An extrusion laboratory studies how the hot nose of an aluminium profile can be caught behind the die and led towards a puller without a worker reaching in. It needs a gripping and guiding rig that imitates this with round bars. The rig feeds a bar forward, heats its front end, catches the nose even when it has bent off line, leads it into a gripping head and holds it there while it can still move. Researchers want to see and reach the head from the front, and to try whether vibration eases the nose's entry.

The rig stands indoors on a level floor, is used for short tests by one trained operator, and must come apart for the laboratory's lift. At 550 °C the bar yields at about 10 MPa, so the grip must not kink it.

| Need | Target or limit |
|---|---|
| Quantity | 1 a year |
| Sample | aluminium bar, 25 mm diameter, up to 3 m and 5 kg |
| Hot front end | 500 mm at 550 °C |
| Nose off line on leaving the heat | up to 20 mm |
| Feed speed | 2 to 15 m/min, stepless |
| Push on the bar | at least 400 N |
| Pressing load the head must carry, cold samples | 3 kN |
| Vibration at the grip | 10 to 50 Hz |
| Release | head opens without mains power |
| Feed and vibration | only while the operator holds a control; the emergency stop withstands a 200 N blow |
| Bar line above floor | 1050 mm, fixed |
| Overall size, without anything set down in front for the operator | 3.1 m long, 1.0 m deep, 1.7 m high |
| Longest section when taken apart | 2.2 m |
| Mass | 250 kg |
| Supply | 230 V, 16 A, one phase of a five-pole IEC 60309 socket |

# The design

## What the hot bar allows

The bar weighs 13 N/m. Pressed by one roller between two others 90 mm apart, it kinks at 4 × (25³/6 × 10 MPa) / 90 = 1157 N. The grip therefore needs a force ceiling, not just a strong actuator.

Heating on the move is out. Some 580 mm of bar takes about 400 kJ and passes in 17 s at 2 m/min, which means 23 kW. The socket gives 3.7 kW, so the sample stands in the furnace to soak and then runs.

## Choosing the layout

Along the bar line I place an entry guide, feeder, second guide, tube furnace, funnel, split trough and roller head.

| Choice | Alternative | Why it loses |
|---|---|---|
| Two base frames, bolted | One welded frame | With the pump shelf it is 2580 mm long; the limit is 2200 |
| Square-tube frame | 20 mm bed plate, 2445 × 700 | 269 kg before anything stands on it |
| Both roller carriers move | Fixed lower rollers | They would stand 12.5 mm below the bar line, in the way of a low nose |
| Hand hydraulics with relief valve | Clamping screw, M12 | 20 N m gives about 8 kN, seven times the kinking load |
| Three-roll feeder | One pinched pair | Only the guides would then keep the 3 m bar from pivoting about the nip |
| Head hung from one rear mast | Portal with front posts | Posts would block the view and reach from the front |

## Catching a bent nose

The funnel's mouth is 75 mm, so it takes a 25 mm bar that is (75 − 25)/2 = 25 mm off line. Its 44 mm throat is 2 mm a side smaller than the lower trough's inside, so no edge faces the nose.

The trough has two U-shaped halves, hinged at the funnel and carried by the head. A fixed tube would guide as well but would trap a jammed bar. Fully open, the halves part by about 30 mm at the exit.

## Gripping without kinking

Two rollers below and one above close on the bar. Each carrier has a 28 mm plunger ram. At 16 bar it gives 1.6 × 616 mm² = 985 N. Two return springs, 1.8 N/mm each and stretched 70.5 mm at the grip, take back 254 N. With the upper carrier's weight, under 800 N reaches the bar; the two vibrators add 90 N each, still short of 1157 N. The bar's skin already yields from 4 × 1534 mm³ × 10 MPa / 90 = 682 N, so a long hold may leave a slight bend. For cold samples 50 bar would give 3.08 kN, of which the springs leave only 2.83 kN, so the pumps' relief valves reach 60 bar and their gauges read to 100. Then 6 × 616 − 254 = 3442 N, which leaves 442 N for seal friction and the lower carrier's weight, and raises the stresses below by under 15%.

Opening the hand valve vents the ram. The springs still pull 122 N at the upper carrier's open end, against about 55 N of carrier and trough.

Each carrier slides on two 12 mm shoulder screws in 12.3 mm slots. The plunger is crowned and loose in its cup, so it puts little side load on the guides.

At 3 kN the load path holds:
- Column cap, S355, at the rear flat: 3000 × 42.4 / 833 mm³ = 153 MPa.
- Outer column arm, if it carried everything: 3000 × 205 / 5690 mm³ = 108 MPa.
- Mast, 60 × 3 tube: 3000 × 235 / 11,700 mm³ = 60 MPa, plus 5 MPa of tension.

## Pushing at 2 to 15 m/min

The rolls drive at a radius of 47.5 mm, so 15 m/min needs 50 rpm. A 370 W motor through a 30:1 worm gearbox gives this at 55 Hz, and 2 m/min at about 7 Hz. A chain drives the second lower roll at the same speed.

A quarter turn of the M16 screw past contact sets a 2 kN nip. With friction of 0.25 the rolls push with 500 N. That needs 500 × 0.0475 = 24 N m; the gearbox is rated at 45 N m. The upper roll runs on taper bearings, the lower shafts on 6005 bearings.

The foot switch leaves both hands free, so open nips could catch one. A fixed guard of 1.5 mm sheet slides over both feeder plates from the front and is held by four M6 screws. The bar passes through its two tubes of 31 mm bore, which end 166 mm from the nearest nip, beyond a finger's reach. A lip on the chain guard shuts the slide block's way from behind.

## Heat

A bought, wound alumina tube of 2 kW runs at 750 °C, with 580 mm of winding. A loose stainless liner protects the ceramic from the bar and has room to grow 9 mm at either end. The feed rolls are polyamide, so they do not mark the bar. During a soak the nip is slackened, because the bar may reach 160 °C there.

## Making one rig

One rig justifies no moulds or press tools. Nearly everything is sawn, laser-cut or turned, then welded or screwed.

| Pieces | Material | Process and what it asks |
|---|---|---|
| Frames, legs, mast, posts | S235 tube | Sawn, welded; sleeves wherever a bolt crosses a tube |
| Columns, carriers, guides | S235; caps S355 | Laser-cut; sliding faces kept free of paint |
| Trough halves | DC01 | Laser-cut, rolled; inside kept free of zinc |
| Funnel and collar | 304 | Turned; milled |
| Head rollers | C45 | Turned, hardened; both seats ground in one holding |
| Guide rollers | Brass C360 | Turned, reamed |
| Feeder plates, slide block | S235 | Laser-cut or milled; seats finished after |
| Feeder shafts | C45 | Turned, keyways milled, seats ground |
| Feed rolls | PA6 | Turned, pressed on knurled C45 hubs |
| Furnace can, covers, liner | 304 | Rolled or spun |
| Furnace case, control box, roll guard | DC01 | Laser-cut, bent |

Rams, pumps, gauges, vibrators, gear motor with inverter, heating element, bearings and switchgear are bought.

## Hoses, cables and stopping

Two DN6 hoses with swivel ends join pumps and rams. The ram barrels stand still on the column caps, so at the head only the vibrators' leads and the carriers' earth wires have to move, and these hang in bows. The foot switch feeds the inverter's two safe-torque-off inputs and enables the vibrators. The stop button drops two contactors in series, which cut feeder, vibrators and heat.

The button stands 694 mm high on a 30 × 2 post bolted to the front rail. A 200 N blow gives at most 200 × 661 / 870 mm³ = 152 MPa at the post's cable holes.

## Putting it together

Weld and paint the frames, with the four column flats clamped to one straight spacer bar. Bolt the frames together, then drop the stand and table over their stubs and clamp them. Slide the carriers with their rams between the flats, fit stops and springs, hang the funnel and trough, and mount the pumps. Furnace and feeder then arrive as finished units, and the roll guard slides on once the feeder is bolted down. Bleed the hydraulics, set the relief valves and test with a cold bar. For service, the chain guard lifts off over the drive shaft, and each feed roll comes off after the roll guard and one nut.

## Check against the brief

| Target | Verdict |
|---|---|
| One a year | Met; no moulds or press tools |
| 25 mm bar, 3 m, 5 kg | Met for size and weight; guides and rolls are set for 25 mm. The hot overhang sees about 1.4 of 10 MPa, but its sag by creep during the soak has to be worked out, and a rest added if it is too much |
| 500 mm at 550 °C | To be tested; the winding is 580 mm long. The tube's 750 °C would melt a bar left in it, and no thermocouple reads the bar: soak time and a cut-off have to be worked out |
| No kink | Missed while a relief valve can be left above 16 bar; with both at 16 bar to be tested, by sum under 1000 N with both vibrators, against 1157 N; creep isn't in this sum, so the longest hold must be settled too |
| Nose 20 mm off line | To be tested; the funnel itself takes 25 mm. With the furnace's axis on the bar line, its liner would leave the nose only 18.5 mm upwards. The furnace therefore stands 1.5 mm higher, which centres the liner's 65 mm bore: (65 − 25)/2 = 20 mm, with none to spare. The ceramic's bore strays by 2%, so the stand's legs must be set to the bought tube, and a bar bent by 20 mm tried through it. The climb onto the rollers is to be tested |
| 2 to 15 m/min | Met, stepless, at 7 to 55 Hz |
| 400 N push | To be tested; 500 N by sum, with the friction assumed |
| 3 kN | Met by sum: 3442 N at 60 bar, 442 N of it for friction and weight; the structure holds then too, with at most 175 MPa in the S355 cap and 124 MPa in the S235 arms and mast |
| 10 to 50 Hz | Met for frequency; the force falls from 90 N at 50 Hz to 90/25 = 3.6 N at 10 Hz, which friction may swallow. The motion at the grip has to be measured, and larger unbalances fitted, for the low frequencies only, if it is lost. The benefit is what the tests will show |
| Opens without mains | Met for letting go of the bar, with about 200 N to spare; full opening, with 67 N left for seal friction, is to be tested |
| Held control, 200 N blow | Control met by the foot switch. At the feeder the button's post bears the blow, with 152 of 235 MPa; its ABS housing must be tried, and changed for metal if it breaks. Missed at the head, which has no stop button |
| Bar line 1050 mm | Met: lower shafts at 990 mm, + 47.5 + 12.5 |
| Size | Met: about 2.77 × 0.83 × 1.50 m, cables included |
| Section 2.2 m | Met: under 2.0 m |
| 250 kg | Estimated 213 kg; to be weighed |
| 230 V, 16 A | Met: 15 A at most, 5 A for the feeder and 10 A for furnace and vibrators |

These weak spots stay open:
- The nose must climb about 10 mm from the trough onto a free-turning roller; if it catches, the trough's exit must be reshaped.
- The guide screws are only 30 mm apart, so a carrier can tilt 0.34/30 = 0.65° until its nuts are tightened; if it jams, the screws must move apart.
- The one-sided mast lets the head spread by over a millimetre at 3 kN; if the carriers then bind, it needs a stiffer tube.
- A relief valve left at 60 bar would crush a hot bar. Only the gauge warns of it; there is no force or position sensor. Each ram line needs a second relief valve, fixed at 16 bar, behind a cock that lets the furnace heat only while it is open. The valve's way back to the tank, the cock's switch in the heating circuit and what keeps the cock open while a bar is still hot have to be worked out.
- The 2 kN nip bends the bar to 2000 × 210 / 4 / 1534 mm³ = 68 MPa, too much for fully annealed samples. The buyer has yet to say whether such samples come; if so, the lower rolls must stand closer.
- The only stop button is at the feeder end, none at the head. A second, wired in series and as firmly mounted, must stand within reach of head and pumps. Its place, its mount's sum and its lead have to be worked out; the control box's five cable glands are all taken.

The model that follows has neither the second stop button nor the second relief valves with their cocks. Both hold up its release.

design.py (build123d, millimetres) builds the pieces and their assembly, and ends with product, the parts list, where each made piece names the folder of its shop programs. Its other words: bodies: what moves as one, the first standing still; joins: how the copies of a body hold; joints: a tree, each at 0 in the pose drawn; stops: copies that meet at the end of a range; loops: pins that close a linkage; couples: gears, screws, belts and cables; springs: their two ends; cables: drawn only; order: each copy with the way it comes from, and how far; show: about six seconds of the product at work; beside: lies by the product; yearly: how many are made in a year; spec: the ratings, loads, sizes and flows of such a product; drives: what moves each axis; tools: tool points with their payload. Part 1 of 5:

FILE: design.py
"""Gripping and guiding rig for hot extruded profiles: feeder, tube furnace, funnel, split trough and roller head on one frame.

x runs along the profile from the head's columns toward the feeder; y = 0 is the pass line.
"""

import math

from build123d import *
from build123d.topology import SkipClean


# ---- Base frames, mast and posts
PASS_Z = 1050
SAMPLE_D = 25  # the bar that rolls and guides are set for
RAIL, RAIL_WALL = 60, 3  # walls of all tubes
FRONT_Y, REAR_Y = -435, 265
LEFT_X, SPLIT_X, RIGHT_X = -280, 1495, 2165
FRAME_GAP = 5
DEPTH, MID_Y = REAR_Y - FRONT_Y, (REAR_Y + FRONT_Y) / 2
RAIL_YS = (FRONT_Y + RAIL / 2, REAR_Y - RAIL / 2)
COUPLING_PITCH = 170
COUPLINGS = [COUPLING_PITCH * (k - 1.5) for k in range(4)]
MAST_TOP, POST_TOP, CAP_T = 1475, 925, 3
MAST_Y = RAIL_YS[1]
POST_FACES = (SPLIT_X, RIGHT_X)
POST_BOLT_ZS = (865, 905)
BEAM, BEAM_TOP = 45, 1070
BEAM_Z = BEAM_TOP - BEAM / 2
BRACE, BRACE_RUN = 30, 260  # at 45 degrees
FUNNEL_ARM_END_Y, FUNNEL_ARM_BOLT_YS = 86, (110, 150)
CLEAR = {3: 3.4, 4: 4.5, 5: 5.5, 6: 6.6, 8: 9, 10: 11, 12: 13, 16: 17}  # clearance holes
CRUSH = {8: 14, 10: 20, 12: 22}  # sleeves welded into a tube where a bolt passes through it
SINK = 2.24  # ISO 10642 head, as a share of the thread's diameter
PITCH = {3: 0.5, 4: 0.7, 5: 0.8, 6: 1, 8: 1.25, 10: 1.5, 12: 1.75, 16: 2}

# ---- Furnace stand and feeder table, on telescopic legs
LEG, STUB, LIGHT_WALL = 35, 30, 2
LEG_L, STUB_L = 435, 540
LEG_BOLT_Z = 52  # at 12 N m each clamp holds 1.6 kN; the heaviest leg carries 0.25 kN
STAND_X0, STAND_X1, STAND_TOP = 775, 1350, 686.5
TABLE_X0, TABLE_X1, TABLE_TOP = 1517, 2097, 880
TOP_Y0, TOP_Y1 = RAIL_YS[0] - LEG / 2, RAIL_YS[1] + LEG / 2

# ---- Head. A pair is (upper, lower); heights count outward from the pass line
UPPER, LOWER = HALVES = 0, 1
SLOT_REACH = ((-28, 23), (-37, 18))  # the whole of each slot
CLOSED = -15  # where the stop nuts are set, 1.5 past the grip on the sample; the troughs then stay 2 apart
TRAVEL = [(CLOSED, opened) for _, opened in SLOT_REACH]
STOP_AT, STOP_ROD_L, STOP_ROD_OUT = (16, 26), 310, 10  # two M8 rods hang from each cap, one to each side of the ram
COLUMN_W, COLUMN_T, COLUMN_PLAY = 50, 8, 0.4
COLUMN_START, COLUMN_END = (81, 84), 428
COLUMN_CAP_T, CAP_TAIL = 10, 40  # the tail and its strut take the ram's moment off the rear flat
COLUMN_ARM, COLUMN_ARM_ZS = 40, (260, 380)
STRUT_Z = COLUMN_ARM_ZS[1] + COLUMN_ARM / 2
GUIDE_BOLT_Z, GUIDE_BOLT_PITCH, GUIDE_SLOT = (120, 133), 30, 12.3
CARRIER_W, CARRIER_T, SIDE_T = 84, 8, 6
CARRIER_MID, CARRIER_TAIL, CARRIER_NOSE = (76, 86), (-120, -142), (82, 117)
SIDE_ROOT = (50, 132)  # width of the side plate where the carrier plate meets it
SPAN = CARRIER_W - 2 * SIDE_T
COLUMN_Y = CARRIER_W / 2 + COLUMN_PLAY
SHOULDER_D, SHOULDER_L = 12, 100  # the guide bolts are shoulder screws in reamed holes
SLOT_WASHER_Y = COLUMN_Y + COLUMN_T + 0.1  # the nuts stand slackened; at 25 N m they lock the carrier between the flats
END_PLATE_TOP = (176, 196)
CROSS_L, CROSS_W, SPRING_X = 118, 26, 48
CUP_D, CUP_H, CUP_PLAY = 42, 12, 2  # the plunger stands loose in its cup, so the guides alone take side loads
PLUNGER_GROOVE = (23, 5.4)  # diameter and width; the cup's screw reaches into it without touching, and keeps the plunger from falling out
ROLLER_Z, ROLLER_XS, LUG_R = 45, ((0,), (-45, 45)), 13
ROLLER_D, ROLLER_BAND_D, ROLLER_WAIST_D = 45, 38, 33
ROLLER_L, ROLLER_BAND, ROLLER_FLANGE = 68.4, 20, 7
ROLLER_BEARING_BORE, ROLLER_BEARING_D, ROLLER_BEARING_W, ROLLER_RING_D = 17, 30, 7, 21.2  # 6903, shielded, C4, grease for 250 C
ROLLER_BORE, ROLLER_SEAT_D, ROLLER_FLOAT = 25, ROLLER_BEARING_D - 0.02, 0.2  # N7 seats
SLEEVE_BORE = 12.5  # the sleeves on all roller axles are clamped at 25 N m
ANCHOR_L, LONG_ANCHOR_L, SHORT_ANCHOR_L = 40, 45, 25  # on the carriers, the upper cap and the lower cap
SPRING_D, SPRING_WIRE, SPRING_COILS, SPRING_FREE = 20, 2.5, 42, 136  # 1.8 N/mm; a pair lifts 120 N at least
ANCHOR_EYE = 4  # from the anchor's tip to its cross hole
SPRING_START = [top - CARRIER_T + ANCHOR_L - ANCHOR_EYE for top in END_PLATE_TOP]
SPRING_L = COLUMN_END + COLUMN_CAP_T - SHORT_ANCHOR_L + ANCHOR_EYE - SPRING_START[LOWER]
RAM_D, RAM_L, RAM_FLOOR, RAM_COLLAR = 42, 200, 26, 26
PLUNGER_D, PLUNGER_L, PLUNGER_TIP_D, SEAL_L = 28, 176, 10, 7
RAM_PORT_Z, RAM_PORT_TURN = 20, 145
PORT_D, PORT_PITCH, PORT_L, COUPLING_L = 13.16, 1.337, 12, 40  # G 1/4
PORT_SEAL = (18, 14, 1.5)  # DIN 7603
VIBRATOR_X, VIBRATOR_H, VIBRATOR_D, VIBRATOR_L, VIBRATOR_CAP = (-83, -104), 26, 45, 52, 22
VIBRATOR_FEET, VIBRATOR_FOOT_T, VIBRATOR_GLAND = (55, 35), 6, (-46, 0, 19)

# ---- Funnel, trough and adjusters
HINGE_X, HINGE_Z, HINGE_PIN, HINGE_W = 463, 40, 6, 20
FUNNEL_X, FUNNEL_L, FUNNEL_MOUTH = 449, 99, 75
FUNNEL_THROAT = 44  # 2 a side inside the lower trough, so that no edge faces a bent nose
FUNNEL_NECK_D, FUNNEL_RIM_D = 54, 79
COLLAR_D, COLLAR_L, COLLAR_PAD_Y = 64, 25, 45
BRACKET_T, BRACKET_W = 5, 40
TROUGH_ENTRY, TROUGH_L, TROUGH_CROWN, TROUGH_T, TROUGH_TILT = 443, 358, 35, 2, (1, 0.5)
TROUGH_R, TROUGH_LEGS = (32, 26), ((29, 29), (15, 2))  # outer radius; straight legs at entry and exit
FIN_T, FIN_TIP_R, FIN_KINK = 8, 7, (235, 50)
FIN_NOTCH, FIN_FINGER = ((-24, 20), (-31, 20)), 22  # about the carrier plate's middle
RIB_L, RIB_W, RIB_X, RIB_Z = 50, 10, 9, (3, -11)
PIVOT_X, PIVOT_Z, PIVOT_D, PIVOT_BORE = -21, 31, 10, 6.4  # from the middle of the carrier's nose
FORK_GAP, FORK_DEEP, CHEEK_T = 9, 40, 4
CHEEK_X0, CHEEK_X1, CHEEK_Z0, CHEEK_Z1 = -33, 3, -13, 65
CHEEK_SLOT, CHEEK_TOP_W, CHEEK_NOTCH = (21, 54), 24, 22
PAD_L, PAD_W, SHOE_PLAY = 48, 44, 0.35  # run on graphite paste, and cock only from a friction of 0.7
SHOE_TRAVEL, TROUGH_SWING = (-3.5, 5), (-2.5, 3.5)

# ---- Furnace
FURNACE_X = 1060
BARREL_L, BARREL_D, SKIN_T = 685, 250, 1
COVER_LIP, COVER_R, COVER_SCREW_IN, COVER_SCREW_TURNS = 12, 2, 8, (40, 120, 240, 320)
GUARD_STAY_TURNS, GUARD_STAY_D = COVER_SCREW_TURNS[::3], 6  # a screw and a spacer steady the middle of each free edge
GUARD_PILOT, COVER_SCREW_HOLE = 2.2, 3.2  # tapping screws 2.9
CAN_L = BARREL_L - 2 * SKIN_T
GUARD_L, GUARD_ARC = CAN_L - 2 * COVER_R, 328
PERF, PERF_PITCH, PERF_TURN, PERF_COLUMNS, PERF_ROWS = 6, 15, 7, 42, 39
CAN_D, CAN_ARC = 200, 359.7
TIE_R, TIE_L = CAN_D / 2 + 3.1, 697
TUBE_D, TUBE_BORE, TUBE_X0, TUBE_X1 = 82, 70, -460, 400
TUBE_WAY = TUBE_D + 3  # in end covers and outlet ring: fired ceramic strays by 2%
EARTH_WAY_R, EARTH_WAY_D = 112, 8  # the liner's earth wire passes between can and guard
LINER_D, LINER_ARC = 67, 354  # 67.9 when hot, in a bore of 68.6 at the least
LINER_ENDS = (TUBE_X0 + 12, TUBE_X1 + 10)  # it grows by 9, and has room for that at either end
LINER_DROP = (TUBE_BORE - LINER_D) / 2  # it lies on the tube's floor
FURNACE_Z = PASS_Z + LINER_DROP  # puts the liner's axis on the pass line, so that a bent nose has 20 on every side
PLUG_T, WINDING_L, WINDING_T = 40, 580, 2  # end insulators, and the heating wire in its cement
PROBE_TIP_R = TUBE_D / 2 + WINDING_T + 6  # the thermocouples end in the insulation's channel, 6 off the winding
SADDLE_L, SADDLE_W, SADDLE_T, SADDLE_BOLTS = 420, 64, 2, (380, 34)
LEAD_XS, LEAD_HOLE, PROBE_XS = (-120, 120), 16, (0, 40)
RING_X, RING_D, RING_L, RING_BORE, RING_SCREW_X = 556, 109, 82, TUBE_BORE, 58
RING_LEAD_IN = 3  # so that no step faces the sample's nose
RING_NOSE, RING_TAIL = (78, 12), (92, 10)  # diameter and length of the steps
CASE_L, CASE_HALF, CASE_H, CASE_T = 470, 160, 220, 1.5
CASE_KNEE, CASE_SETBACK, CASE_LIP = 56, 60, 24
FOOT_H, FOOT_X, FOOT_Y = 20, 205, 138
FOOT_HOLE, FOOT_SOCKET_HOLE = 8, 17  # in the bearer, for the foot's stud and for the socket that reaches its nut
CASE_Z = STAND_TOP + FOOT_H
SLOPE = math.atan2(CASE_SETBACK, CASE_H - CASE_KNEE)
WINDOW, WINDOW_UP, PANEL_RIM, RECESS = (378, 103), 95, 16, 6
STUD_GRID = (360, WINDOW[1] + PANEL_RIM)
CONTROLLER_AT, ROCKER_ATS, LAMP_AT = (36, 0), ((-161, 0), (-130, 0)), (-130, 28)
CONTROLLER_CUT, ROCKER_CUT, LAMP_HOLE = 45.2, (13, 19.2), 10.2
BACK_SCREWS = [(x, z) for x in (-200, 0, 200) for z in (14, CASE_H - 14)]
BACK_GLAND, GLAND_HOLE, TAPPING_PILOT = (-170, 50), 16.2, 3.3
RELAY_AT, LIMITER_AT, MAINS_AT, EARTH_AT = (110, 70), (0, 70), (-130, 70), (-190, 20)  # on the case floor
FLOOR_UNITS = ((38, 45, 23, 2), (38, 60, 40, 3), (36, 34, 26, 3))  # length, width, height, poles
UNIT_HOLES = 47.6  # between the screws of each

# ---- Feeder. Heights count from the line of the two driven shafts
FEEDER_X, FEEDER_Z = 1810, 990
CHAIN_PITCH, CHAIN_LINKS, CHAIN_ROLLER, TEETH = 12.7, 48, 8.51, 15  # 08B-1
SHAFT_X = (CHAIN_LINKS - TEETH) * CHAIN_PITCH / 4
SPROCKET_R = CHAIN_PITCH / 2 / math.sin(math.pi / TEETH)
ROLL_D, ROLL_W, ROLL_GROOVE_R = 104, 40, 13
ROLL_HUB_D = 36  # knurled steel hub
ROLL_ROOT_R = PASS_Z - FEEDER_Z - SAMPLE_D / 2
PLATE_T, PLATE_Y, STAY_L = 15, 30, 40
INNER_Y0, INNER_Y1 = PLATE_Y + PLATE_T, PLATE_Y + PLATE_T + STAY_L
HOUSING_Y, HOUSING_W = INNER_Y0 + STAY_L / 2, STAY_L + 2 * PLATE_T
BED_TOP, PLATE_TOP = -60, 205
PLATE_EDGE = [(160, BED_TOP), (190, -30), (190, 8), (54, PLATE_TOP)]
WAY_W, WAY_FLOOR, WAY_RELIEF = 62, -15, 16
STAY_D, STAYS = 22, [(-160, -15), (160, -15), (-75, 120), (75, 120)]
BED_SCREW_X, CAP_SCREW_X, EDGE_TAP, EDGE_DRILL, SHORT_TAP, SHORT_DRILL = 70, 42, 18, 22, 12, 15
SHAFT_D, BEARING_D, BEARING_W, BEARING_LIP_D, INNER_RING_D = 25, 47, 12, 40, 32  # bearing 6005
TAPER_W, TAPER_CUP_W, TAPER_CUP_BORES = 15, 11.5, (37.4, 44)  # bearing 32005 on the pressure shaft, of the same diameters
GREASE_DISC_T = 1  # turns with the shaft and shuts the bearing's seat
TAPER_SEAT = TAPER_W + GREASE_DISC_T
TAPER_SPAN = STAY_L + 2 * (BEARING_W - TAPER_SEAT)
SEAT_D, SLIP_D, COLLAR_SHAFT_D = SHAFT_D + 0.01, SHAFT_D - 0.03, 30  # k5 seat; slip fit of roll and sprocket
NOSE_END_Y, NOSE_Y, RELIEF_D, RELIEF_L = -49, -19, 13, 4
ROLL_WASHER_D, ROLL_WASHER_T = 39, 6
KEY, KEY_SINK, ROLL_KEY_Y, SPROCKET_KEY_Y = (8, 7, 20), 4, 0, 116  # DIN 6885
KEYWAY_TOP = 15.8
CHAIN_Y, SHAFT_END_Y = 126, 132
GEAR_Y, GEAR_HUB, GEAR_BORE, GEAR_CENTRES, GEAR_FOOT, GEAR_FLANGE_X = 215, 78, 18, 40, 50, 70  # worm gearbox size 40
GEAR_HOLES, GEAR_KEY, GEAR_KEY_SINK, GEAR_RATIO = (70, 60), (6, 6, 32), 3.5, 30
GEAR_FOOT_T, GEAR_END_GAP = 6.5, 1  # the shaft ends inside the hub, so that its end screw clamps it
ARM_L, ARM_T, ARM_BUSH = 190, 6, (24, 16, 12)  # the gearbox rides on its shaft; torque arm and its rubber bush: flange, waist, bore
MOTOR_D, MOTOR_L, MOTOR_FLANGE, MOTOR_BOLTS, MOTOR_SPIGOT, MOTOR_SHAFT = 138, 213, 105, 85, 70, 14  # IEC 71 B14
MOTOR_COWL, MOTOR_BOX_Y, MOTOR_BOX_Z = 55, 83, -95
INVERTER, INVERTER_FIN = (126, 56, 186), 20  # built on the motor, its fins in the open air
INVERTER_KNOB_D, INVERTER_KNOB_H = 22, 14  # its potentiometer sets the feed, 2 to 15 m/min
BLOCK_Z, BLOCK_W, BLOCK_H, BLOCK_PLAY = 25, 100, 70, 0.1
BLOCK_TOP = BLOCK_Z + BLOCK_H / 2
KEEPER_T, KEEPER_SCREW_X = 6, 25
TOE_D, TOE_L, NECK_D = 13.5, 6, 10  # the screw's end, caught under the keeper
SCREW_D, SCREW_HEAD_Z, SCREW_HEAD_D, SCREW_HEAD_L = 16, 255, 29, 41
BRIDGE_T, NUT_D, NUT_FLANGE_D, NUT_FLANGE, NUT_NECK = 12, 25, 34, 19, 20
BAR_D, BAR_ENDS, BAR_Z, KNOB_L, KNOB_STUD = 12, (-190, 56), 276, 18, 10
BAR_L = BAR_ENDS[1] - BAR_ENDS[0]
BED_L, BED_Y0, BED_Y1, BED_T = 326, 22, 262, 15
PLINTH, PLINTH_BOLT_X = 300, 110
PLINTH_Y = TOP_Y1 - PLINTH / 2
PLINTH_MID = (PLINTH - LEG) / 2
HOOD_Y0, HOOD_Y1, HOOD_TOP, HOOD_BEVEL, HOOD_SCREW_Y = 102, 142, 48, 42, 120  # chain guard
HOOD_SLOT, SHIELD_W, SHIELD_T = SHAFT_D + 5, 44, 3  # it lifts off over the drive shaft
SHIELD_Y = HOOD_Y1 + 2 * CASE_T
HOOD_LIP_TOP = 77  # passes under the bridge when the chain guard lifts off
ROLL_GUARD_Y = (-56, 21, 99.5)  # its front; the end of top and bottom, short of bridge and bed; the end of its sides
ROLL_GUARD_SIDE = [(162, BED_TOP - CASE_T), (PLATE_EDGE[1][0] + CASE_T, -32), (PLATE_EDGE[1][0] + CASE_T, 9.5), (56.5, PLATE_TOP + CASE_T)]
ROLL_GUARD_SCREW_Z, ROLL_GUARD_SCREW_YS = -10, (PLATE_Y + PLATE_T / 2, PLATE_Y + HOUSING_W - PLATE_T / 2)
BAR_TUBE_D, BAR_TUBE_BORE, BAR_TUBE_L, BAR_TUBE_X = 35, 31, 130, 141  # keep fingers over 120 from the nips

# ---- Roller guides
STEM_W, STEM_T, STEM_Z0 = 40, 10, 810
GUIDE_W, GUIDE_Z0, GUIDE_Z1, GUIDE_SLOT_TOP = 32, -68, 105, 84
GUIDE_ROLLER_Z, GUIDE_ROLLER_D, GUIDE_ROLLER_RIM, GUIDE_ROLLER_BORE = 24, 39, 6, 16
GUIDE_SLEEVE_L = SPAN - 5  # a washer at each end bridges the cheek's slot
GUIDE_ROLLER_L = GUIDE_SLEEVE_L - 0.8

# ---- Hand pumps on their shelf
SHELF_TUBE, SHELF_TOP, SHELF_Y0, SHELF_Y1 = 40, 610, -185, 200
SHELF_X, SHELF_POST_Y = LEFT_X + RAIL / 2, -160
STRAP_W, STRAP_T, STRAP_END, STRAP_LONG_END = 40, 8, 108, -165
PUMP_XS, PUMP_Y, PUMP_FOOT_YS, PUMP_FOOT_X, PUMP_FOOT_T = (-57, 57), 78, (-225, 14), 39, 5
TANK_D, TANK_L, TANK_Z = 62, 270, 36
LEVER_PIVOT, LEVER_L, LEVER_D, GRIP_L, LEVER_SWING = (46, 92), 395, 19, 105, 50
PUMP_BLOCK = (48, 60, 66)
REAR_PORT_Z, GAUGE_PORT_Z = 16, 50
GAUGE_D, GAUGE_MID, GAUGE_BACK, GAUGE_FRONT = 62, 40.5, 9.5, 18  # from the shoulder and the axis of its thread
GAUGE_SWEEP, GAUGE_BAR, RELIEF_BAR = 270, 100, 16
SPEED_BOX_X, SPEED_BOX_HOLES, SPEED_BOX_SIZE = -138, 30, (46, 100, 24)  # the vibrators' controller

# ---- Controls
BOX_L, BOX_H, BOX_DEEP, LID_DEEP, LID_PLAY = 160, 176, 95, 18, 0.3
BOX_Y, BOX_Z = TOP_Y0 + BOX_L / 2, 788
BOX_BOLT_XS, LID_SCREW_XS, LID_SCREW_IN = (-20, 55), (-45, 45), 11
BOX_GLAND_XS, BOX_GLAND_Z = [29 * k for k in range(-2, 3)], 30
DIN_L, DIN_H, DIN_Y, DIN_SCREW_X = 152, 7.5, -2, 35  # EN 60715 rail 35 x 7.5
DIN_ROW = (("Terminals", -60), ("Safety relay", -37), ("Breaker", -6), ("Contactor", 27), ("Contactor", 56))
DIN_UNITS = {"Terminals": (22, 56, 56, 4), "Safety relay": (22.5, 90, 88, 4), "Breaker": (36, 86, 74, 2),
             "Contactor": (27, 84, 66, 3)}  # width, height, depth, poles
PEDAL_X, PEDAL_Y, PEDAL_HOLES, PEDAL_PIVOT, PEDAL_PLATE_T = 1768, -248, (112, 158), (-53, 26), 15
PEDAL_PLATE = (136, 174)  # the foot switch is stowed inside the base, and is set out on the floor for work
PEDAL_TAP, PEDAL_DRILL = 8, 11
CLIP_X, CLIP_SCREW_Y, CLIP_BORE, CLIP_T = 54, 11, 7, 1.2  # grip the station's cable and the foot switch's lead
POST_FLANGE, POST_FLANGE_T = (124, 50), 8  # holds the stop button's post to the inside of the front rail
FLANGE_STUD_XS, FLANGE_STUD_L, FLANGE_STUD_THREAD = (-35, 35), 70, 22  # DIN 938 M8, set with thread locker; nuts at 20 N m
PEDAL_POST_Y = FRONT_Y + RAIL + POST_FLANGE_T + STUB / 2
PEDAL_POST_Z, PEDAL_POST_L, POST_HOLE, POST_HOLE_Z = 15, 598, 18, 18
STATION, STATION_HOLES, STATION_PLATE_T, BUTTON_X = (106, 66, 47), 80, 4, 22
STATION_Z = PEDAL_POST_Z + PEDAL_POST_L + STATION_PLATE_T
REEL_AT, REEL_D, REEL_H, REEL_SOCKET_R = (208, -285, 0), 165, 56, 38
SUPPLY_PLUG_AT, SUPPLY_PLUG_D = (2230, 260), 62
STUD_L, STUD_FLANGE, LUG_T, LUG_L, LUG_BARREL = 10, 1, 1, 15, 4.6  # earth studs M4 and their ring terminals

UP = (Align.CENTER, Align.CENTER, Align.MIN)
DOWN = (Align.CENTER, Align.CENTER, Align.MAX)
CUT = Mode.SUBTRACT
PX, NX, PY, NY, PZ, NZ = (1, 0, 0), (-1, 0, 0), (0, 1, 0), (0, -1, 0), (0, 0, 1), (0, 0, -1)


# ================================================================ Shared features


def at(x=0, y=0, z=0, up=PZ, along=None):
    """A place whose own z points along up and whose own x along along."""
    return Location(Plane((x, y, z), x_dir=along or (PY if up[0] else PX), z_dir=up))


def corners(dx, dy):
    return [(i * dx / 2, j * dy / 2) for i in (-1, 1) for j in (-1, 1)]


def outline(points):
    """A closed sketch; a third number rounds that corner."""
    with BuildSketch() as shape:
        with BuildLine():
            Polyline([p[:2] for p in points], close=True)
        make_face()
        for x, y, r in [p for p in points if len(p) == 3]:
            fillet(shape.vertices().sort_by_distance((x, y, 0))[0], r)
    return shape.sketch


def panel(x0, x1, y0, y1, r=2):
    return outline([(x, y, r) if r else (x, y) for x, y in ((x0, y0), (x1, y0), (x1, y1), (x0, y1))])


def slot(x, y0, y1, width):
    """A slot along y between two centres."""
    with BuildSketch() as shape:
        with Locations((x, (y0 + y1) / 2)):
            SlotCenterToCenter(y1 - y0, width, rotation=90)
    return shape.sketch


def plate(shape, thick, holes=(), windows=()):
    """A flat piece on z = 0. holes: (diameter, centres)."""
    with BuildPart() as piece:
        with BuildSketch():
            add(shape)
            for window in windows:
                add(window, mode=CUT)
            for d, centres in holes:
                with Locations(*centres):
                    Circle(d / 2, mode=CUT)
        extrude(amount=thick, dir=PZ)
    return piece.part


def tube(w, wall, length, mitres=(0, 0), h=None, across=(), down=()):
    """Square tube along x from 0, its length taken on the axis. across and down: (diameter, x) of holes along y and z."""
    h = h or w
    start, end = (math.tan(math.radians(m)) * w for m in mitres)
    with BuildPart() as piece:
        with BuildSketch(Plane.YZ.offset(-w)):
            RectangleRounded(w, h, 2 * wall)
            RectangleRounded(w - 2 * wall, h - 2 * wall, wall, mode=CUT)
        extrude(amount=length + 2 * w)
        extrude(outline([(-start, -w), (length - end, -w), (length + end, w), (start, w)]), h, both=True, mode=Mode.INTERSECT)
        for way, holes in ((PY, across), (PZ, down)):
            for d, x in holes:
                with Locations(at(x, up=way)):
                    Cylinder(d / 2, 2 * w, mode=CUT)
    return piece.part


def frame_rail(size, wall, overall, **holes):
    """A rail mitred at both ends; its holes count from its middle."""
    length = overall - size
    return tube(size, wall, length, (45, -45), **{way: [(d, length / 2 + x) for d, x in row] for way, row in holes.items()})


def sleeve(d, bore, length, edge=0.3):
    with BuildPart() as piece:
        Cylinder(d / 2, length, align=UP)
        Cylinder(bore / 2, length, align=UP, mode=CUT)
        if edge:
            chamfer(piece.edges().filter_by(GeomType.CIRCLE).group_by(SortBy.RADIUS)[-1], edge)
    return piece.part


def steps(rows, edge=0.5):
    """Half section of a stepped shaft from rows of (diameter, from, to), every outer edge broken."""
    sizes, points = [0, *(row[0] for row in rows), 0], [(0, rows[0][1])]
    for before, (d, z0, z1), after in zip(sizes, rows, sizes[2:]):
        points += [(d / 2 - edge, z0), (d / 2, z0 + edge)] if d - before > 2 * edge else [(d / 2, z0)]
        points += [(d / 2, z1 - edge), (d / 2 - edge, z1)] if d - after > 2 * edge else [(d / 2, z1)]
    return Plane.XZ * outline(points + [(0, rows[-1][2])])


def folded(points, thick, radius=None):
    """Section of a folded sheet whose outside runs anticlockwise through the points."""
    with BuildSketch() as shape:
        with BuildLine():
            FilletPolyline(points, radius=(radius or thick) + thick)
            offset(amount=thick, side=Side.LEFT)
        make_face()
    return shape.sketch


def rolled(d, arc, z0, z1):
    """A rolled sheet about z, its gap centred on +x."""
    with BuildPart() as piece:
        revolve(Rot(0, 0, 180 - arc / 2) * (Plane.XZ * panel(d / 2 - SKIN_T, d / 2, z0, z1, 0)), Axis.Z, arc)
    return piece.part


def tray(length, height, deep):
    """A sheet with four walls folded up and relieved corners."""
    t, a, b = CASE_T, length / 2, height / 2
    with BuildPart() as piece:
        for plane, half, other in ((Plane.XZ, a, b), (Plane.YZ, b, a)):
            extrude(plane * folded([(-half, deep), (-half, 0), (half, 0), (half, deep)], t), other - 2 * t, both=True)
            for side in (-half, half - t):
                extrude(plane * panel(side, side + t, 3 * t, deep, 0), other - t - 0.3, both=True)
    return piece.part


# ================================================================ Frame


def make_long_rail():
    return frame_rail(RAIL, RAIL_WALL, SPLIT_X - LEFT_X)


def make_short_rail():
    return frame_rail(RAIL, RAIL_WALL, RIGHT_X - SPLIT_X - FRAME_GAP)


def make_short_front_rail():
    shift = PEDAL_X - (SPLIT_X + FRAME_GAP + RIGHT_X) / 2
    return frame_rail(RAIL, RAIL_WALL, RIGHT_X - SPLIT_X - FRAME_GAP, across=[(CRUSH[8], shift + x) for x in FLANGE_STUD_XS])


def make_end_rail():
    return frame_rail(RAIL, RAIL_WALL, DEPTH)


def make_coupling_rail():
    return frame_rail(RAIL, RAIL_WALL, DEPTH, across=[(CRUSH[12], y) for y in COUPLINGS])


def make_frame_shim():
    return sleeve(28, CLEAR[12], FRAME_GAP, 0)


def make_rail_sleeve():
    return sleeve(CRUSH[12], CLEAR[12], RAIL, 0)


def make_post_sleeve():
    return sleeve(CRUSH[10], CLEAR[10], RAIL, 0)


def make_flange_sleeve():
    return sleeve(CRUSH[8], CLEAR[8], RAIL, 0)


def make_arm_sleeve():
    return sleeve(CRUSH[8], CLEAR[8], BEAM, 0)


def make_table_sleeve():
    return sleeve(CRUSH[8], CLEAR[8], LEG, 0)


def make_mast():
    return tube(RAIL, RAIL_WALL, MAST_TOP - CAP_T - RAIL)


def make_guide_post():
    return tube(RAIL, RAIL_WALL, POST_TOP - CAP_T - RAIL, down=[(CRUSH[10], z - RAIL) for z in POST_BOLT_ZS])


def make_tube_cap():
    half = RAIL / 2 - 1
    return plate(panel(-half, half, -half, half, 5), CAP_T)


def make_beam():
    return tube(BEAM, RAIL_WALL, HINGE_X - RAIL / 2, (0, 45))


def make_funnel_arm():
    return tube(BEAM, RAIL_WALL, MAST_Y - FUNNEL_ARM_END_Y, (-45, 0), down=[(CRUSH[8], MAST_Y - y) for y in FUNNEL_ARM_BOLT_YS])


def make_brace():
    return tube(BRACE, LIGHT_WALL, BRACE_RUN * math.sqrt(2), (45, -45))


def make_column_arm():
    return tube(COLUMN_W, RAIL_WALL, MAST_Y - RAIL / 2 - COLUMN_Y - COLUMN_T, h=COLUMN_ARM)


def make_stub():
    return tube(STUB, LIGHT_WALL, STUB_L)


def make_leg():
    return tube(LEG, LIGHT_WALL, LEG_L, across=[(CLEAR[16], LEG_BOLT_Z)])


def make_stand_rail():
    return frame_rail(LEG, LIGHT_WALL, STAND_X1 - STAND_X0)


def make_side_rail():
    return frame_rail(LEG, LIGHT_WALL, TOP_Y1 - TOP_Y0)


FOOT_HOLE_XS = [FURNACE_X + s * FOOT_X - STAND_X0 - LEG for s in (-1, 1)]


def make_stand_bearer():
    with BuildPart() as bearer:
        add(tube(LEG, LIGHT_WALL, STAND_X1 - STAND_X0 - 2 * LEG, down=[(FOOT_HOLE, x) for x in FOOT_HOLE_XS]))
        with Locations(*[(x, 0) for x in FOOT_HOLE_XS]):
            Cylinder(FOOT_SOCKET_HOLE / 2, LEG, align=DOWN, mode=CUT)
    return bearer.part


def make_table_front_rail():
    return frame_rail(LEG, LIGHT_WALL, TABLE_X1 - TABLE_X0)


def make_table_rear_rail():
    shift = (TABLE_X0 + TABLE_X1) / 2 - FEEDER_X
    return frame_rail(LEG, LIGHT_WALL, TABLE_X1 - TABLE_X0, down=[(CRUSH[8], shift + s * PLINTH_BOLT_X) for s in (-1, 1)])


def make_table_box_rail():
    return frame_rail(LEG, LIGHT_WALL, TOP_Y1 - TOP_Y0, across=[(CRUSH[8], BOX_Y + x - MID_Y) for x in BOX_BOLT_XS])


def make_table_bearer():
    holes = [(CRUSH[8], FEEDER_X + s * PLINTH_BOLT_X - TABLE_X0 - LEG) for s in (-1, 1)]
    return tube(LEG, LIGHT_WALL, TABLE_X1 - TABLE_X0 - 2 * LEG, down=holes)


def make_shelf_post():
    return tube(SHELF_TUBE, LIGHT_WALL, SHELF_TOP - SHELF_TUBE - RAIL)


def make_shelf_tube():
    return tube(SHELF_TUBE, LIGHT_WALL, SHELF_Y1 - SHELF_Y0)


PUMP_BOLT_XS = [x + s * PUMP_FOOT_X for x in PUMP_XS for s in (-1, 1)]
SPEED_BOX_SCREW_XS = [SPEED_BOX_X + s * SPEED_BOX_HOLES / 2 for s in (-1, 1)]


def make_front_strap():
    return plate(panel(-STRAP_END, STRAP_END, -STRAP_W / 2, STRAP_W / 2), STRAP_T, [(6, [(x, 0) for x in PUMP_BOLT_XS])])


def make_rear_strap():
    holes = [(6, [(x, 0) for x in PUMP_BOLT_XS]), (CLEAR[6], [(x, 0) for x in SPEED_BOX_SCREW_XS])]
    return plate(panel(STRAP_LONG_END, STRAP_END, -STRAP_W / 2, STRAP_W / 2), STRAP_T, holes)


# ================================================================ Head


def guide_bolts(half):
    return [GUIDE_BOLT_Z[half], GUIDE_BOLT_Z[half] + GUIDE_BOLT_PITCH]


def column(half):
    w, (near, far) = COLUMN_W / 2, guide_bolts(half)
    shape = outline([(-w, COLUMN_START[half], 14), (w, COLUMN_START[half], 14), (w, COLUMN_END), (-w, COLUMN_END)])
    return plate(shape, COLUMN_T, windows=[slot(0, near + SLOT_REACH[half][0], far + SLOT_REACH[half][1], GUIDE_SLOT)])


def make_upper_column():
    return column(UPPER)


def make_lower_column():
    return column(LOWER)


def cross(width, tail=0):
    """A plate between the flats, with an arm to each side for a spring."""
    a, b, c, d = COLUMN_W / 2, width / 2, CROSS_L / 2, CROSS_W / 2
    right = [(a, -b), (a, -d, 3), (c, -d, 2), (c, d, 2), (a, d, 3), (a, b + tail)]
    return outline(right + [(-p[0], *p[1:]) for p in right[::-1]])


ANCHOR_HOLES = [(s * SPRING_X, 0) for s in (-1, 1)]
STOP_HOLES = [(s * STOP_AT[0], s * STOP_AT[1]) for s in (-1, 1)]


def make_column_cap():
    return plate(cross(2 * (COLUMN_Y + COLUMN_T), CAP_TAIL), COLUMN_CAP_T, [(CLEAR[12], [(0, 0)]), (8, ANCHOR_HOLES + STOP_HOLES)])


def make_cap_strut():
    return plate(panel(-COLUMN_W / 2, COLUMN_W / 2, STRUT_Z, COLUMN_END, 0), COLUMN_T)


def make_end_plate():
    return plate(cross(SPAN), CARRIER_T, [(8, ANCHOR_HOLES), (CLEAR[8], STOP_HOLES)])


def make_ram_cup():
    with BuildPart() as cup:
        add(sleeve(CUP_D, PLUNGER_D + CUP_PLAY, CUP_H, 0))
        chamfer(cup.edges().group_by(Axis.Z)[-1], 0.5)
        with Locations(at(z=CUP_H / 2, up=PX)):
            Cylinder(2.5, CUP_D, align=UP, mode=CUT)  # M5 set screw
    return cup.part


def carrier_plate(half):
    w, inner, root, fork = CARRIER_W / 2, SPAN / 2, SIDE_ROOT[half] / 2 + 0.1, FORK_GAP / 2 + CHEEK_T + SHOE_PLAY
    tail, nose = CARRIER_TAIL[half], CARRIER_NOSE[half]
    side = [(tail, w, 2), (-root, w), (-root, inner), (root, inner), (root, w), (nose, w, 2), (nose, fork, 1), (nose - FORK_DEEP, fork)]
    shape = outline([(p[0], -p[1], *p[2:]) for p in side] + side[::-1])
    return plate(shape, CARRIER_T, [(CLEAR[5], [(VIBRATOR_X[half] + x, y) for x, y in corners(*VIBRATOR_FEET)])])


def make_upper_carrier_plate():
    return carrier_plate(UPPER)


def make_lower_carrier_plate():
    return carrier_plate(LOWER)


def side_plate(half, right):
    holes = [(SLEEVE_BORE, [(x, ROLLER_Z) for x in ROLLER_XS[half]]), (SHOULDER_D, [(0, z) for z in guide_bolts(half)])]
    right = right + [(COLUMN_W / 2, END_PLATE_TOP[half])]
    return plate(outline(right + [(-p[0], *p[1:]) for p in right[::-1]]), SIDE_T, holes)


def make_upper_side_plate():
    face = CARRIER_MID[UPPER] - CARRIER_T / 2
    return side_plate(UPPER, [(10, ROLLER_Z - LUG_R, 12), (22, face), (SIDE_ROOT[UPPER] / 2, face)])


def make_lower_side_plate():
    face, x, root, tip = CARRIER_MID[LOWER] - CARRIER_T / 2, ROLLER_XS[LOWER][1], SIDE_ROOT[LOWER] / 2, ROLLER_Z - LUG_R
    lug = [(2 * x - root, face), (x - 10.5, tip, 12), (x + 10.5, tip, 12), (root, face)]
    return side_plate(LOWER, lug + [(root, face + CARRIER_T), (COLUMN_W / 2, face + 22)])


def make_head_roller(stock=0):
    r, end, band = ROLLER_D / 2, ROLLER_L / 2, ROLLER_BAND / 2
    rim, seat, floor = end - ROLLER_FLANGE, ROLLER_SEAT_D / 2 - stock, end - ROLLER_BEARING_W
    with BuildPart() as roller:
        with BuildSketch(Plane.XZ):
            with BuildLine():
                Polyline((ROLLER_BORE / 2, 0), (ROLLER_BORE / 2, floor), (seat, floor), (seat, end - 0.6 - stock), (ROLLER_SEAT_D / 2 + 0.6, end),
                         (r - 1, end), (r, end - 1), (r, rim), (r - 4.5, rim - 5.5))
                ThreePointArc((r - 4.5, rim - 5.5), (ROLLER_WAIST_D / 2, band + 7), (ROLLER_BAND_D / 2, band))
                Line((ROLLER_BAND_D / 2, band), (ROLLER_BAND_D / 2, 0))
                mirror(about=Plane.XZ)
            make_face()
        revolve(axis=Axis.Z)
    return roller.part


def make_roller_sleeve():
    """Two meet in the middle of a head roller; their flanges hold the bearings' inner rings."""
    flange = (ROLLER_L + ROLLER_FLOAT) / 2
    with BuildPart() as piece:
        revolve(steps([(ROLLER_BEARING_BORE - 0.03, 0, flange), (ROLLER_RING_D, flange, SPAN / 2)], 0.3), Axis.Z)
        Hole(SLEEVE_BORE / 2)
    return piece.part


def make_return_spring():
    return sleeve(SPRING_D, SPRING_D - 2 * SPRING_WIRE, SPRING_L, 0)


PAD_ZS = (-CARRIER_T / 2 - SHOE_PLAY - CHEEK_T, CARRIER_T / 2 + SHOE_PLAY)


def make_adjuster_cheek():
    shape = outline([(CHEEK_X0, CHEEK_Z0, 1), (CHEEK_X1, CHEEK_Z0, 1), (CHEEK_X1, 22), (CHEEK_X0 + CHEEK_TOP_W, CHEEK_Z1), (CHEEK_X0, CHEEK_Z1)])
    notches = [panel(CHEEK_X0 - 1, CHEEK_X0 + CHEEK_NOTCH, z - 0.1, z + CHEEK_T + 0.1, 0) for z in PAD_ZS]
    return plate(shape, CHEEK_T, windows=[slot(PIVOT_X, *CHEEK_SLOT, CLEAR[6]), *notches])


def make_adjuster_pad():
    """Its fork takes both cheeks."""
    fork = FORK_GAP / 2 + CHEEK_T + 0.1
    return plate(panel(-PAD_L, 0, -PAD_W / 2, PAD_W / 2), CHEEK_T, windows=[panel(CHEEK_X0 + CHEEK_NOTCH, 1, -fork, fork, 0)])


def make_adjuster_bridge():
    half = FORK_GAP / 2 + CHEEK_T
    return plate(panel(CHEEK_X0, CHEEK_X0 + CHEEK_TOP_W, -half, half, 1), CHEEK_T)


def make_pivot_sleeve():
    return sleeve(PIVOT_D - 0.08, PIVOT_BORE, FORK_GAP)


def trough(half):
    """The crown lies on z = 0 and runs from the entry at x = 0 toward -x."""
    r, (entry, exit_) = TROUGH_R[half], TROUGH_LEGS[half]
    with BuildPart() as shell:
        with BuildSketch(Plane.YZ):
            add(slot(0, -r - 2 * entry, -r, 2 * r))
            add(slot(0, -r - 2 * entry, -r, 2 * (r - TROUGH_T)), mode=CUT)
        extrude(amount=-TROUGH_L)
        extrude(Plane.XZ * outline([(0, 1), (-TROUGH_L, 1), (-TROUGH_L, -r - exit_), (0, -r - entry)]), 2 * r, both=True, mode=Mode.INTERSECT)
    return shell.part


def make_upper_trough():
    return trough(UPPER)


def make_lower_trough():
    return trough(LOWER)


def fin(half):
    nose, mid = CARRIER_NOSE[half], CARRIER_MID[half]
    toe, (low, high) = nose + CHEEK_X0, (mid + z for z in FIN_NOTCH[half])
    crown = TROUGH_CROWN + (TROUGH_ENTRY - toe) * math.tan(math.radians(TROUGH_TILT[half]))
    tip, r = HINGE_X + FIN_TIP_R, FIN_TIP_R
    shape = outline([
        (toe, crown, 1), (TROUGH_ENTRY, TROUGH_CROWN), (HINGE_X - r, HINGE_Z - r), (tip, HINGE_Z - r, r - 1), (tip, HINGE_Z + r, r - 1),
        (*FIN_KINK, 20), (nose - 3, high + FIN_FINGER), (toe + 2, high + FIN_FINGER, 2), (toe + 2, high, 2),
        (nose + 6, high, 3), (nose + 6, low, 3), (toe, low, 1)])
    return plate(shape, FIN_T, [(HINGE_PIN + 0.1, [(HINGE_X, HINGE_Z)]), (PIVOT_D, [(nose + PIVOT_X, mid + PIVOT_Z)])])


def make_upper_fin():
    return fin(UPPER)


def make_lower_fin():
    return fin(LOWER)


def make_fin_rib():
    return plate(panel(0, RIB_W, -RIB_L / 2, RIB_L / 2, 0), FIN_T)


def make_funnel():
    neck = HINGE_X + COLLAR_L / 2 - FUNNEL_X
    with BuildPart() as funnel:
        inside = [(FUNNEL_MOUTH / 2, FUNNEL_L), (FUNNEL_THROAT / 2, neck), (FUNNEL_THROAT / 2, 0)]
        r = FUNNEL_NECK_D / 2 - 0.05
        revolve(Plane.XZ * outline(inside + [(r - 0.5, 0), (r, 0.5), (r, neck), (FUNNEL_RIM_D / 2, FUNNEL_L - 3), (FUNNEL_RIM_D / 2, FUNNEL_L)]), Axis.Z)
    return funnel.part


def collar_outline(forks=True):
    with BuildSketch() as shape:
        Circle(COLLAR_D / 2)
        Rectangle(HINGE_W, 2 * (HINGE_Z + FIN_TIP_R))
        Rectangle(COLLAR_PAD_Y, 24, align=(Align.MIN, Align.CENTER))
        fillet([v for v in shape.vertices() if abs(math.hypot(v.X, v.Y) - COLLAR_D / 2) < 0.01], 4)
        if forks:
            with Locations((0, HINGE_Z + 5), (0, -HINGE_Z - 5)):
                RectangleRounded(FIN_T + 0.5, 30, 3.25, mode=CUT)
    return shape.sketch


def make_funnel_collar():
    with BuildPart() as collar:
        extrude(collar_outline(), COLLAR_L, dir=PZ)
        Hole(FUNNEL_NECK_D / 2)
        with Locations(*[at(0, s * HINGE_Z, COLLAR_L / 2, PX) for s in (-1, 1)]):
            Cylinder(HINGE_PIN / 2 + 0.05, 2 * HINGE_W, mode=CUT)
        with Locations(at(z=COLLAR_L / 2, up=PX)):
            Cylinder(5, COLLAR_PAD_Y, align=UP, mode=CUT)  # M10
    return collar.part


BRACKET_POINTS = [(FUNNEL_ARM_BOLT_YS[1] + 15, BEAM_TOP - PASS_Z + BRACKET_T), (COLLAR_PAD_Y, BEAM_TOP - PASS_Z + BRACKET_T), (COLLAR_PAD_Y, -16)]


def make_funnel_bracket():
    with BuildPart() as bracket:
        extrude(Plane.YZ * folded(BRACKET_POINTS, BRACKET_T), BRACKET_W / 2, both=True)
        with Locations(*[(0, y, 0) for y in FUNNEL_ARM_BOLT_YS]):
            Hole(CLEAR[8] / 2)
        with Locations(at(up=PY)):
            Hole(CLEAR[10] / 2)
    return bracket.part


# ================================================================ Roller guides


def make_guide_stem():
    return plate(panel(-STEM_W / 2, STEM_W / 2, STEM_Z0, PASS_Z + GUIDE_Z0, 0), STEM_T, windows=[slot(0, STEM_Z0 + 18, POST_TOP, CLEAR[10])])


def make_guide_cheek():
    shape = panel(-GUIDE_W / 2, GUIDE_W / 2, GUIDE_Z0, GUIDE_Z1, 1)
    return plate(shape, SIDE_T, [(SLEEVE_BORE, [(0, -GUIDE_ROLLER_Z)])], [slot(0, GUIDE_ROLLER_Z, GUIDE_SLOT_TOP, SLEEVE_BORE)])


def make_guide_tie():
    return plate(panel(-GUIDE_W / 2, GUIDE_W / 2, -SPAN / 2, SPAN / 2, 0), SIDE_T)


def make_axle_sleeve():
    return sleeve(GUIDE_ROLLER_BORE - 0.1, SLEEVE_BORE, GUIDE_SLEEVE_L)


def make_guide_roller():
    r, end, bore = GUIDE_ROLLER_D / 2, GUIDE_ROLLER_L / 2, GUIDE_ROLLER_BORE / 2
    rim = end - GUIDE_ROLLER_RIM
    with BuildPart() as roller:
        with BuildSketch(Plane.XZ):
            with BuildLine():
                Polyline((r, rim), (r, end - 1), (r - 1, end), (bore, end), (bore, -end), (r - 1, -end), (r, 1 - end), (r, -rim))
                ThreePointArc((r, -rim), (GUIDE_ROLLER_Z - SAMPLE_D / 2, 0), (r, rim))  # waist
            make_face()
        revolve(axis=Axis.Z)
    return roller.part


# ================================================================ Furnace. The barrel's pieces lie along z, with +x down


def radial(turn, r, z):
    return Rot(0, 0, turn) * at(r, 0, z, PX)


def make_guard():
    field, screw = PERF_COLUMNS * PERF_PITCH / 2, BARREL_L / 2 - COVER_SCREW_IN
    with BuildPart() as band:  # one ring of perforations
        add(rolled(BARREL_D, GUARD_ARC, 0, PERF_PITCH))
        with Locations(*[radial(180 + (k - (PERF_ROWS - 1) / 2) * PERF_TURN, BARREL_D / 2, PERF_PITCH / 2) for k in range(PERF_ROWS)]):
            Box(PERF, PERF, 6, mode=CUT)
    with BuildPart() as margins:
        add([rolled(BARREL_D, GUARD_ARC, -GUARD_L / 2, -field), rolled(BARREL_D, GUARD_ARC, field, GUARD_L / 2)])
        with Locations(*[radial(turn, BARREL_D / 2, s * screw) for turn in COVER_SCREW_TURNS for s in (-1, 1)]):
            Cylinder(GUARD_PILOT / 2, 6, mode=CUT)
    bands = [Pos(0, 0, k * PERF_PITCH - field) * band.solid() for k in range(PERF_COLUMNS)]
    stays = [radial(turn, BARREL_D / 2, 0) * Cylinder(COVER_SCREW_HOLE / 2, 6) for turn in GUARD_STAY_TURNS]
    for k in (PERF_COLUMNS // 2 - 1, PERF_COLUMNS // 2):
        bands[k] -= stays
    with SkipClean():
        return Part(bands[0].fuse(*bands[1:], *margins.solids(), glue=True).solids())


COVER_BORE = BARREL_D + 0.6


def make_end_cover():
    with BuildPart() as cover:
        r = COVER_BORE / 2 + SKIN_T
        revolve(Plane.XZ * folded([(TUBE_WAY / 2, 0), (r, 0), (r, COVER_LIP)], SKIN_T, COVER_R), Axis.Z)
        with PolarLocations(TIE_R, 4, 45):
            Hole(CLEAR[6] / 2)
        with Locations((0, -EARTH_WAY_R)):
            Hole(EARTH_WAY_D / 2)
        with Locations(*[radial(turn, r, COVER_SCREW_IN) for turn in COVER_SCREW_TURNS]):
            Cylinder(COVER_SCREW_HOLE / 2, 6, mode=CUT)
    return cover.part


CAN_HOLES = [(LEAD_HOLE, 0, x) for x in LEAD_XS] + [(5, 0, x) for x in PROBE_XS] + [(GUARD_PILOT, turn, 0) for turn in GUARD_STAY_TURNS]  # diameter, turn, place
GUARD_STAY_L = (BARREL_D - CAN_D) / 2 - SKIN_T


def make_inner_can():
    with BuildPart() as can:
        add(rolled(CAN_D, CAN_ARC, -CAN_L / 2, CAN_L / 2), rotation=(0, 0, 180))
        for d, turn, x in CAN_HOLES:
            with Locations(radial(turn, CAN_D / 2, x)):
                Cylinder(d / 2, 10, mode=CUT)
    return can.part


def make_liner():
    return rolled(LINER_D, LINER_ARC, *LINER_ENDS)


SADDLE_H = FURNACE_Z - CASE_Z - CASE_H - math.sqrt((CAN_D / 2) ** 2 - (SADDLE_W / 2 - SADDLE_T) ** 2)
SADDLE_POINTS = [(-SADDLE_W / 2, SADDLE_H), (-SADDLE_W / 2, 0), (SADDLE_W / 2, 0), (SADDLE_W / 2, SADDLE_H)]
CLINCH_NUTS = corners(*SADDLE_BOLTS) + [(x, 0) for x in PROBE_XS]


def make_saddle():
    with BuildPart() as saddle:
        extrude(Plane.YZ * folded(SADDLE_POINTS, SADDLE_T), SADDLE_L / 2, both=True)
        with Locations(*CLINCH_NUTS):
            Hole(8.7 / 2)  # clinch nuts M6
        with Locations(*[(x, 0) for x in LEAD_XS]):
            Hole(LEAD_HOLE / 2)
    return saddle.part


RING_SOCKET = RING_X + RING_L - FURNACE_X - TUBE_X0

def make_outlet_ring():
    with BuildPart() as ring:
        revolve(steps([(RING_NOSE[0], 0, RING_NOSE[1]), (RING_D, RING_NOSE[1], RING_L - RING_TAIL[1]), (RING_TAIL[0], RING_L - RING_TAIL[1], RING_L)], 2), Axis.Z)
        with Locations((0, 0, RING_L)):
            CounterBoreHole(RING_BORE / 2, TUBE_WAY / 2, RING_SOCKET)
        with Locations((0, 0, RING_L - RING_SOCKET)):
            Cone(RING_BORE / 2, RING_BORE / 2 + RING_LEAD_IN, RING_LEAD_IN, align=DOWN, mode=CUT)
        with Locations(*[radial(90 * k, 0, RING_SCREW_X) for k in range(4)]):
            Cylinder(5, RING_D, align=UP, mode=CUT)  # M10
    return ring.part


SLOPE_PLANE = Plane((0, -CASE_HALF + WINDOW_UP * math.sin(SLOPE), CASE_KNEE + WINDOW_UP * math.cos(SLOPE)), PX, (0, -math.cos(SLOPE), math.sin(SLOPE)))
HOOD_POINTS = [(CASE_HALF, CASE_H - CASE_LIP), (CASE_HALF, CASE_H), (CASE_SETBACK - CASE_HALF, CASE_H), (-CASE_HALF, CASE_KNEE), (-CASE_HALF, 0)]
FLOOR_POINTS = [(CASE_T - CASE_HALF, 0), (CASE_HALF, 0), (CASE_HALF, CASE_LIP)]
UNIT_SCREWS = [(x + s * UNIT_HOLES / 2, y) for x, y in (RELAY_AT, LIMITER_AT, MAINS_AT) for s in (-1, 1)]


def make_case_hood():
    with BuildPart() as hood:
        extrude(Plane.YZ * folded(HOOD_POINTS, CASE_T), CASE_L / 2, both=True)
        with BuildSketch(SLOPE_PLANE):
            RectangleRounded(*WINDOW, 2)
            with GridLocations(*STUD_GRID, 2, 2):
                Circle(2)
        extrude(amount=-CASE_T, mode=CUT)
        with BuildSketch(Plane.XY.offset(CASE_H)):
            with Locations(*corners(*SADDLE_BOLTS)):
                Circle(CLEAR[6] / 2)
            with Locations(*[(x, 0) for x in LEAD_XS + PROBE_XS]):
                Circle(LEAD_HOLE / 2)
        extrude(amount=-CASE_T, mode=CUT)
        with Locations(*[at(x, CASE_HALF, z, PY) for x, z in BACK_SCREWS]):
            Cylinder(TAPPING_PILOT / 2, 6, mode=CUT)
    return hood.part


def make_case_floor():
    with BuildPart() as floor:
        extrude(Plane.YZ * folded(FLOOR_POINTS, CASE_T), CASE_L / 2, both=True)
        for size, centres in ((6, corners(2 * FOOT_X, 2 * FOOT_Y)), (4, UNIT_SCREWS)):
            with Locations(*centres):
                Hole(CLEAR[size] / 2)
        with Locations(*[at(x, CASE_HALF, z, PY) for x, z in BACK_SCREWS]):
            Cylinder(TAPPING_PILOT / 2, 6, mode=CUT)
    return floor.part


def make_case_end():
    with BuildSketch() as shape:
        add(outline([(*p, 2 * CASE_T) for p in HOOD_POINTS[1:4]] + [HOOD_POINTS[4], (*FLOOR_POINTS[1], 2 * CASE_T)]))
        offset(amount=-CASE_T)
    return plate(shape.sketch, CASE_T)


def make_case_back():
    vents = [slot(16 * k, 110, 170, 5) for k in range(-10, 11)]
    return plate(panel(-CASE_L / 2, CASE_L / 2, 3, CASE_H - 3), CASE_T, [(CLEAR[4], BACK_SCREWS), (GLAND_HOLE, [BACK_GLAND])], vents)


def centred(x, y, w, h, r=0):
    return panel(x - w / 2, x + w / 2, y - h / 2, y + h / 2, r)


def panel_blank():
    return centred(0, 0, WINDOW[0] + 2 * PANEL_RIM, WINDOW[1] + 2 * PANEL_RIM, 3)


def make_panel_frame():
    return plate(panel_blank(), RECESS, [(CLEAR[4], corners(*STUD_GRID))], [centred(0, 0, *WINDOW, 2)])


def make_control_panel():
    windows = [centred(*CONTROLLER_AT, CONTROLLER_CUT, CONTROLLER_CUT), *[centred(*p, *ROCKER_CUT) for p in ROCKER_ATS]]
    return plate(panel_blank(), CASE_T, [(CLEAR[4], corners(*STUD_GRID)), (LAMP_HOLE, [LAMP_AT])], windows)


# ================================================================ Feeder


def blind_tap(size, thread=EDGE_TAP, drilled=EDGE_DRILL):
    """The room that a tapped blind hole takes under z = 0."""
    core = round(size - PITCH[size] + 0.01, 1) / 2
    with BuildPart() as hole:
        revolve(Plane.XZ * outline([(0, 0), (0, -drilled - 0.6 * core), (core, -drilled), (core, -thread), (size / 2, -thread), (size / 2, 0)]), Axis.Z)
    return hole.part


def feeder_plate_outline(stock=0):
    with BuildSketch() as shape:
        right = [PLATE_EDGE[0], (*PLATE_EDGE[1], 25), (*PLATE_EDGE[2], 25), PLATE_EDGE[3]]
        add(outline(right + [(-p[0], *p[1:]) for p in right[::-1]]))
        add(panel(stock - WAY_W / 2, WAY_W / 2 - stock, WAY_FLOOR, PLATE_TOP, 0), mode=CUT)
        with Locations(*[(s * (WAY_W / 2 - 4), WAY_FLOOR) for s in (-1, 1)]):
            Circle(WAY_RELIEF / 2, mode=CUT)  # the cutter runs out here
    return shape.sketch


GUARD_TAPS = [at(s * PLATE_EDGE[1][0], ROLL_GUARD_SCREW_Z, PLATE_T / 2, (s, 0, 0)) for s in (-1, 1)]
PLATE_TAPS = [at(s * x, y, PLATE_T / 2, way) for x, y, way in ((BED_SCREW_X, BED_TOP, NY), (CAP_SCREW_X, PLATE_TOP, PY)) for s in (-1, 1)]


def make_feeder_plate():
    """The outer face lies on z = 0."""
    with BuildPart() as side:
        extrude(feeder_plate_outline(), PLATE_T, dir=PZ)
        with Locations((-SHAFT_X, 0, PLATE_T), (SHAFT_X, 0, PLATE_T)):
            CounterBoreHole(BEARING_LIP_D / 2, BEARING_D / 2, BEARING_W)
        with Locations(*[at(x, y, 0, NZ) for x, y in STAYS]):
            CounterSinkHole(CLEAR[8] / 2, SINK * 8 / 2, counter_sink_angle=90)
        with Locations(*GUARD_TAPS):
            add(blind_tap(6, SHORT_TAP, SHORT_DRILL), mode=CUT)
        with Locations(*PLATE_TAPS):
            add(blind_tap(8), mode=CUT)
    return side.part


def make_feeder_stay():
    return sleeve(STAY_D, 8, STAY_L, 0.5)  # tapped M8


BRIDGE_SCREWS = corners(2 * CAP_SCREW_X, HOUSING_W - PLATE_T)


def make_feeder_bridge():
    return plate(centred(0, 0, 2 * PLATE_EDGE[3][0], HOUSING_W + 8, 4), BRIDGE_T, [(CLEAR[8], BRIDGE_SCREWS), (NUT_D, [(0, 0)])])


def make_pressure_nut():
    with BuildPart() as nut:
        revolve(steps([(NUT_FLANGE_D, -NUT_FLANGE, 0), (NUT_D + 0.06, 0, NUT_NECK)], 1), Axis.Z)
        Hole(SCREW_D / 2)
    return nut.part


SCREW_THREAD = (BLOCK_TOP + KEEPER_T + 1, SCREW_HEAD_Z - 5)


def make_pressure_screw():
    with BuildPart() as screw:
        revolve(steps([(NECK_D, BLOCK_TOP - 1, SCREW_THREAD[0]), (SCREW_D, *SCREW_THREAD), (RELIEF_D, SCREW_THREAD[1], SCREW_HEAD_Z),
                       (SCREW_HEAD_D, SCREW_HEAD_Z, SCREW_HEAD_Z + SCREW_HEAD_L)]), Axis.Z)
        with Locations((0, 0, BLOCK_TOP - TOE_L)):
            Cylinder(TOE_D / 2 - 0.1, TOE_L - 0.1, align=UP)
        chamfer(screw.edges().group_by(Axis.Z)[0], 0.5)
        with Locations(at(z=BAR_Z, up=PX)):
            Hole(BAR_D / 2 + 0.1)
    return screw.part


BAR_TAPS = [at(up=NZ), at(z=BAR_L)]


def make_tommy_bar():
    with BuildPart() as bar:
        Cylinder(BAR_D / 2, BAR_L, align=UP)
        with Locations(*BAR_TAPS):
            add(blind_tap(5, SHORT_TAP, SHORT_DRILL), mode=CUT)  # for the knobs
    return bar.part
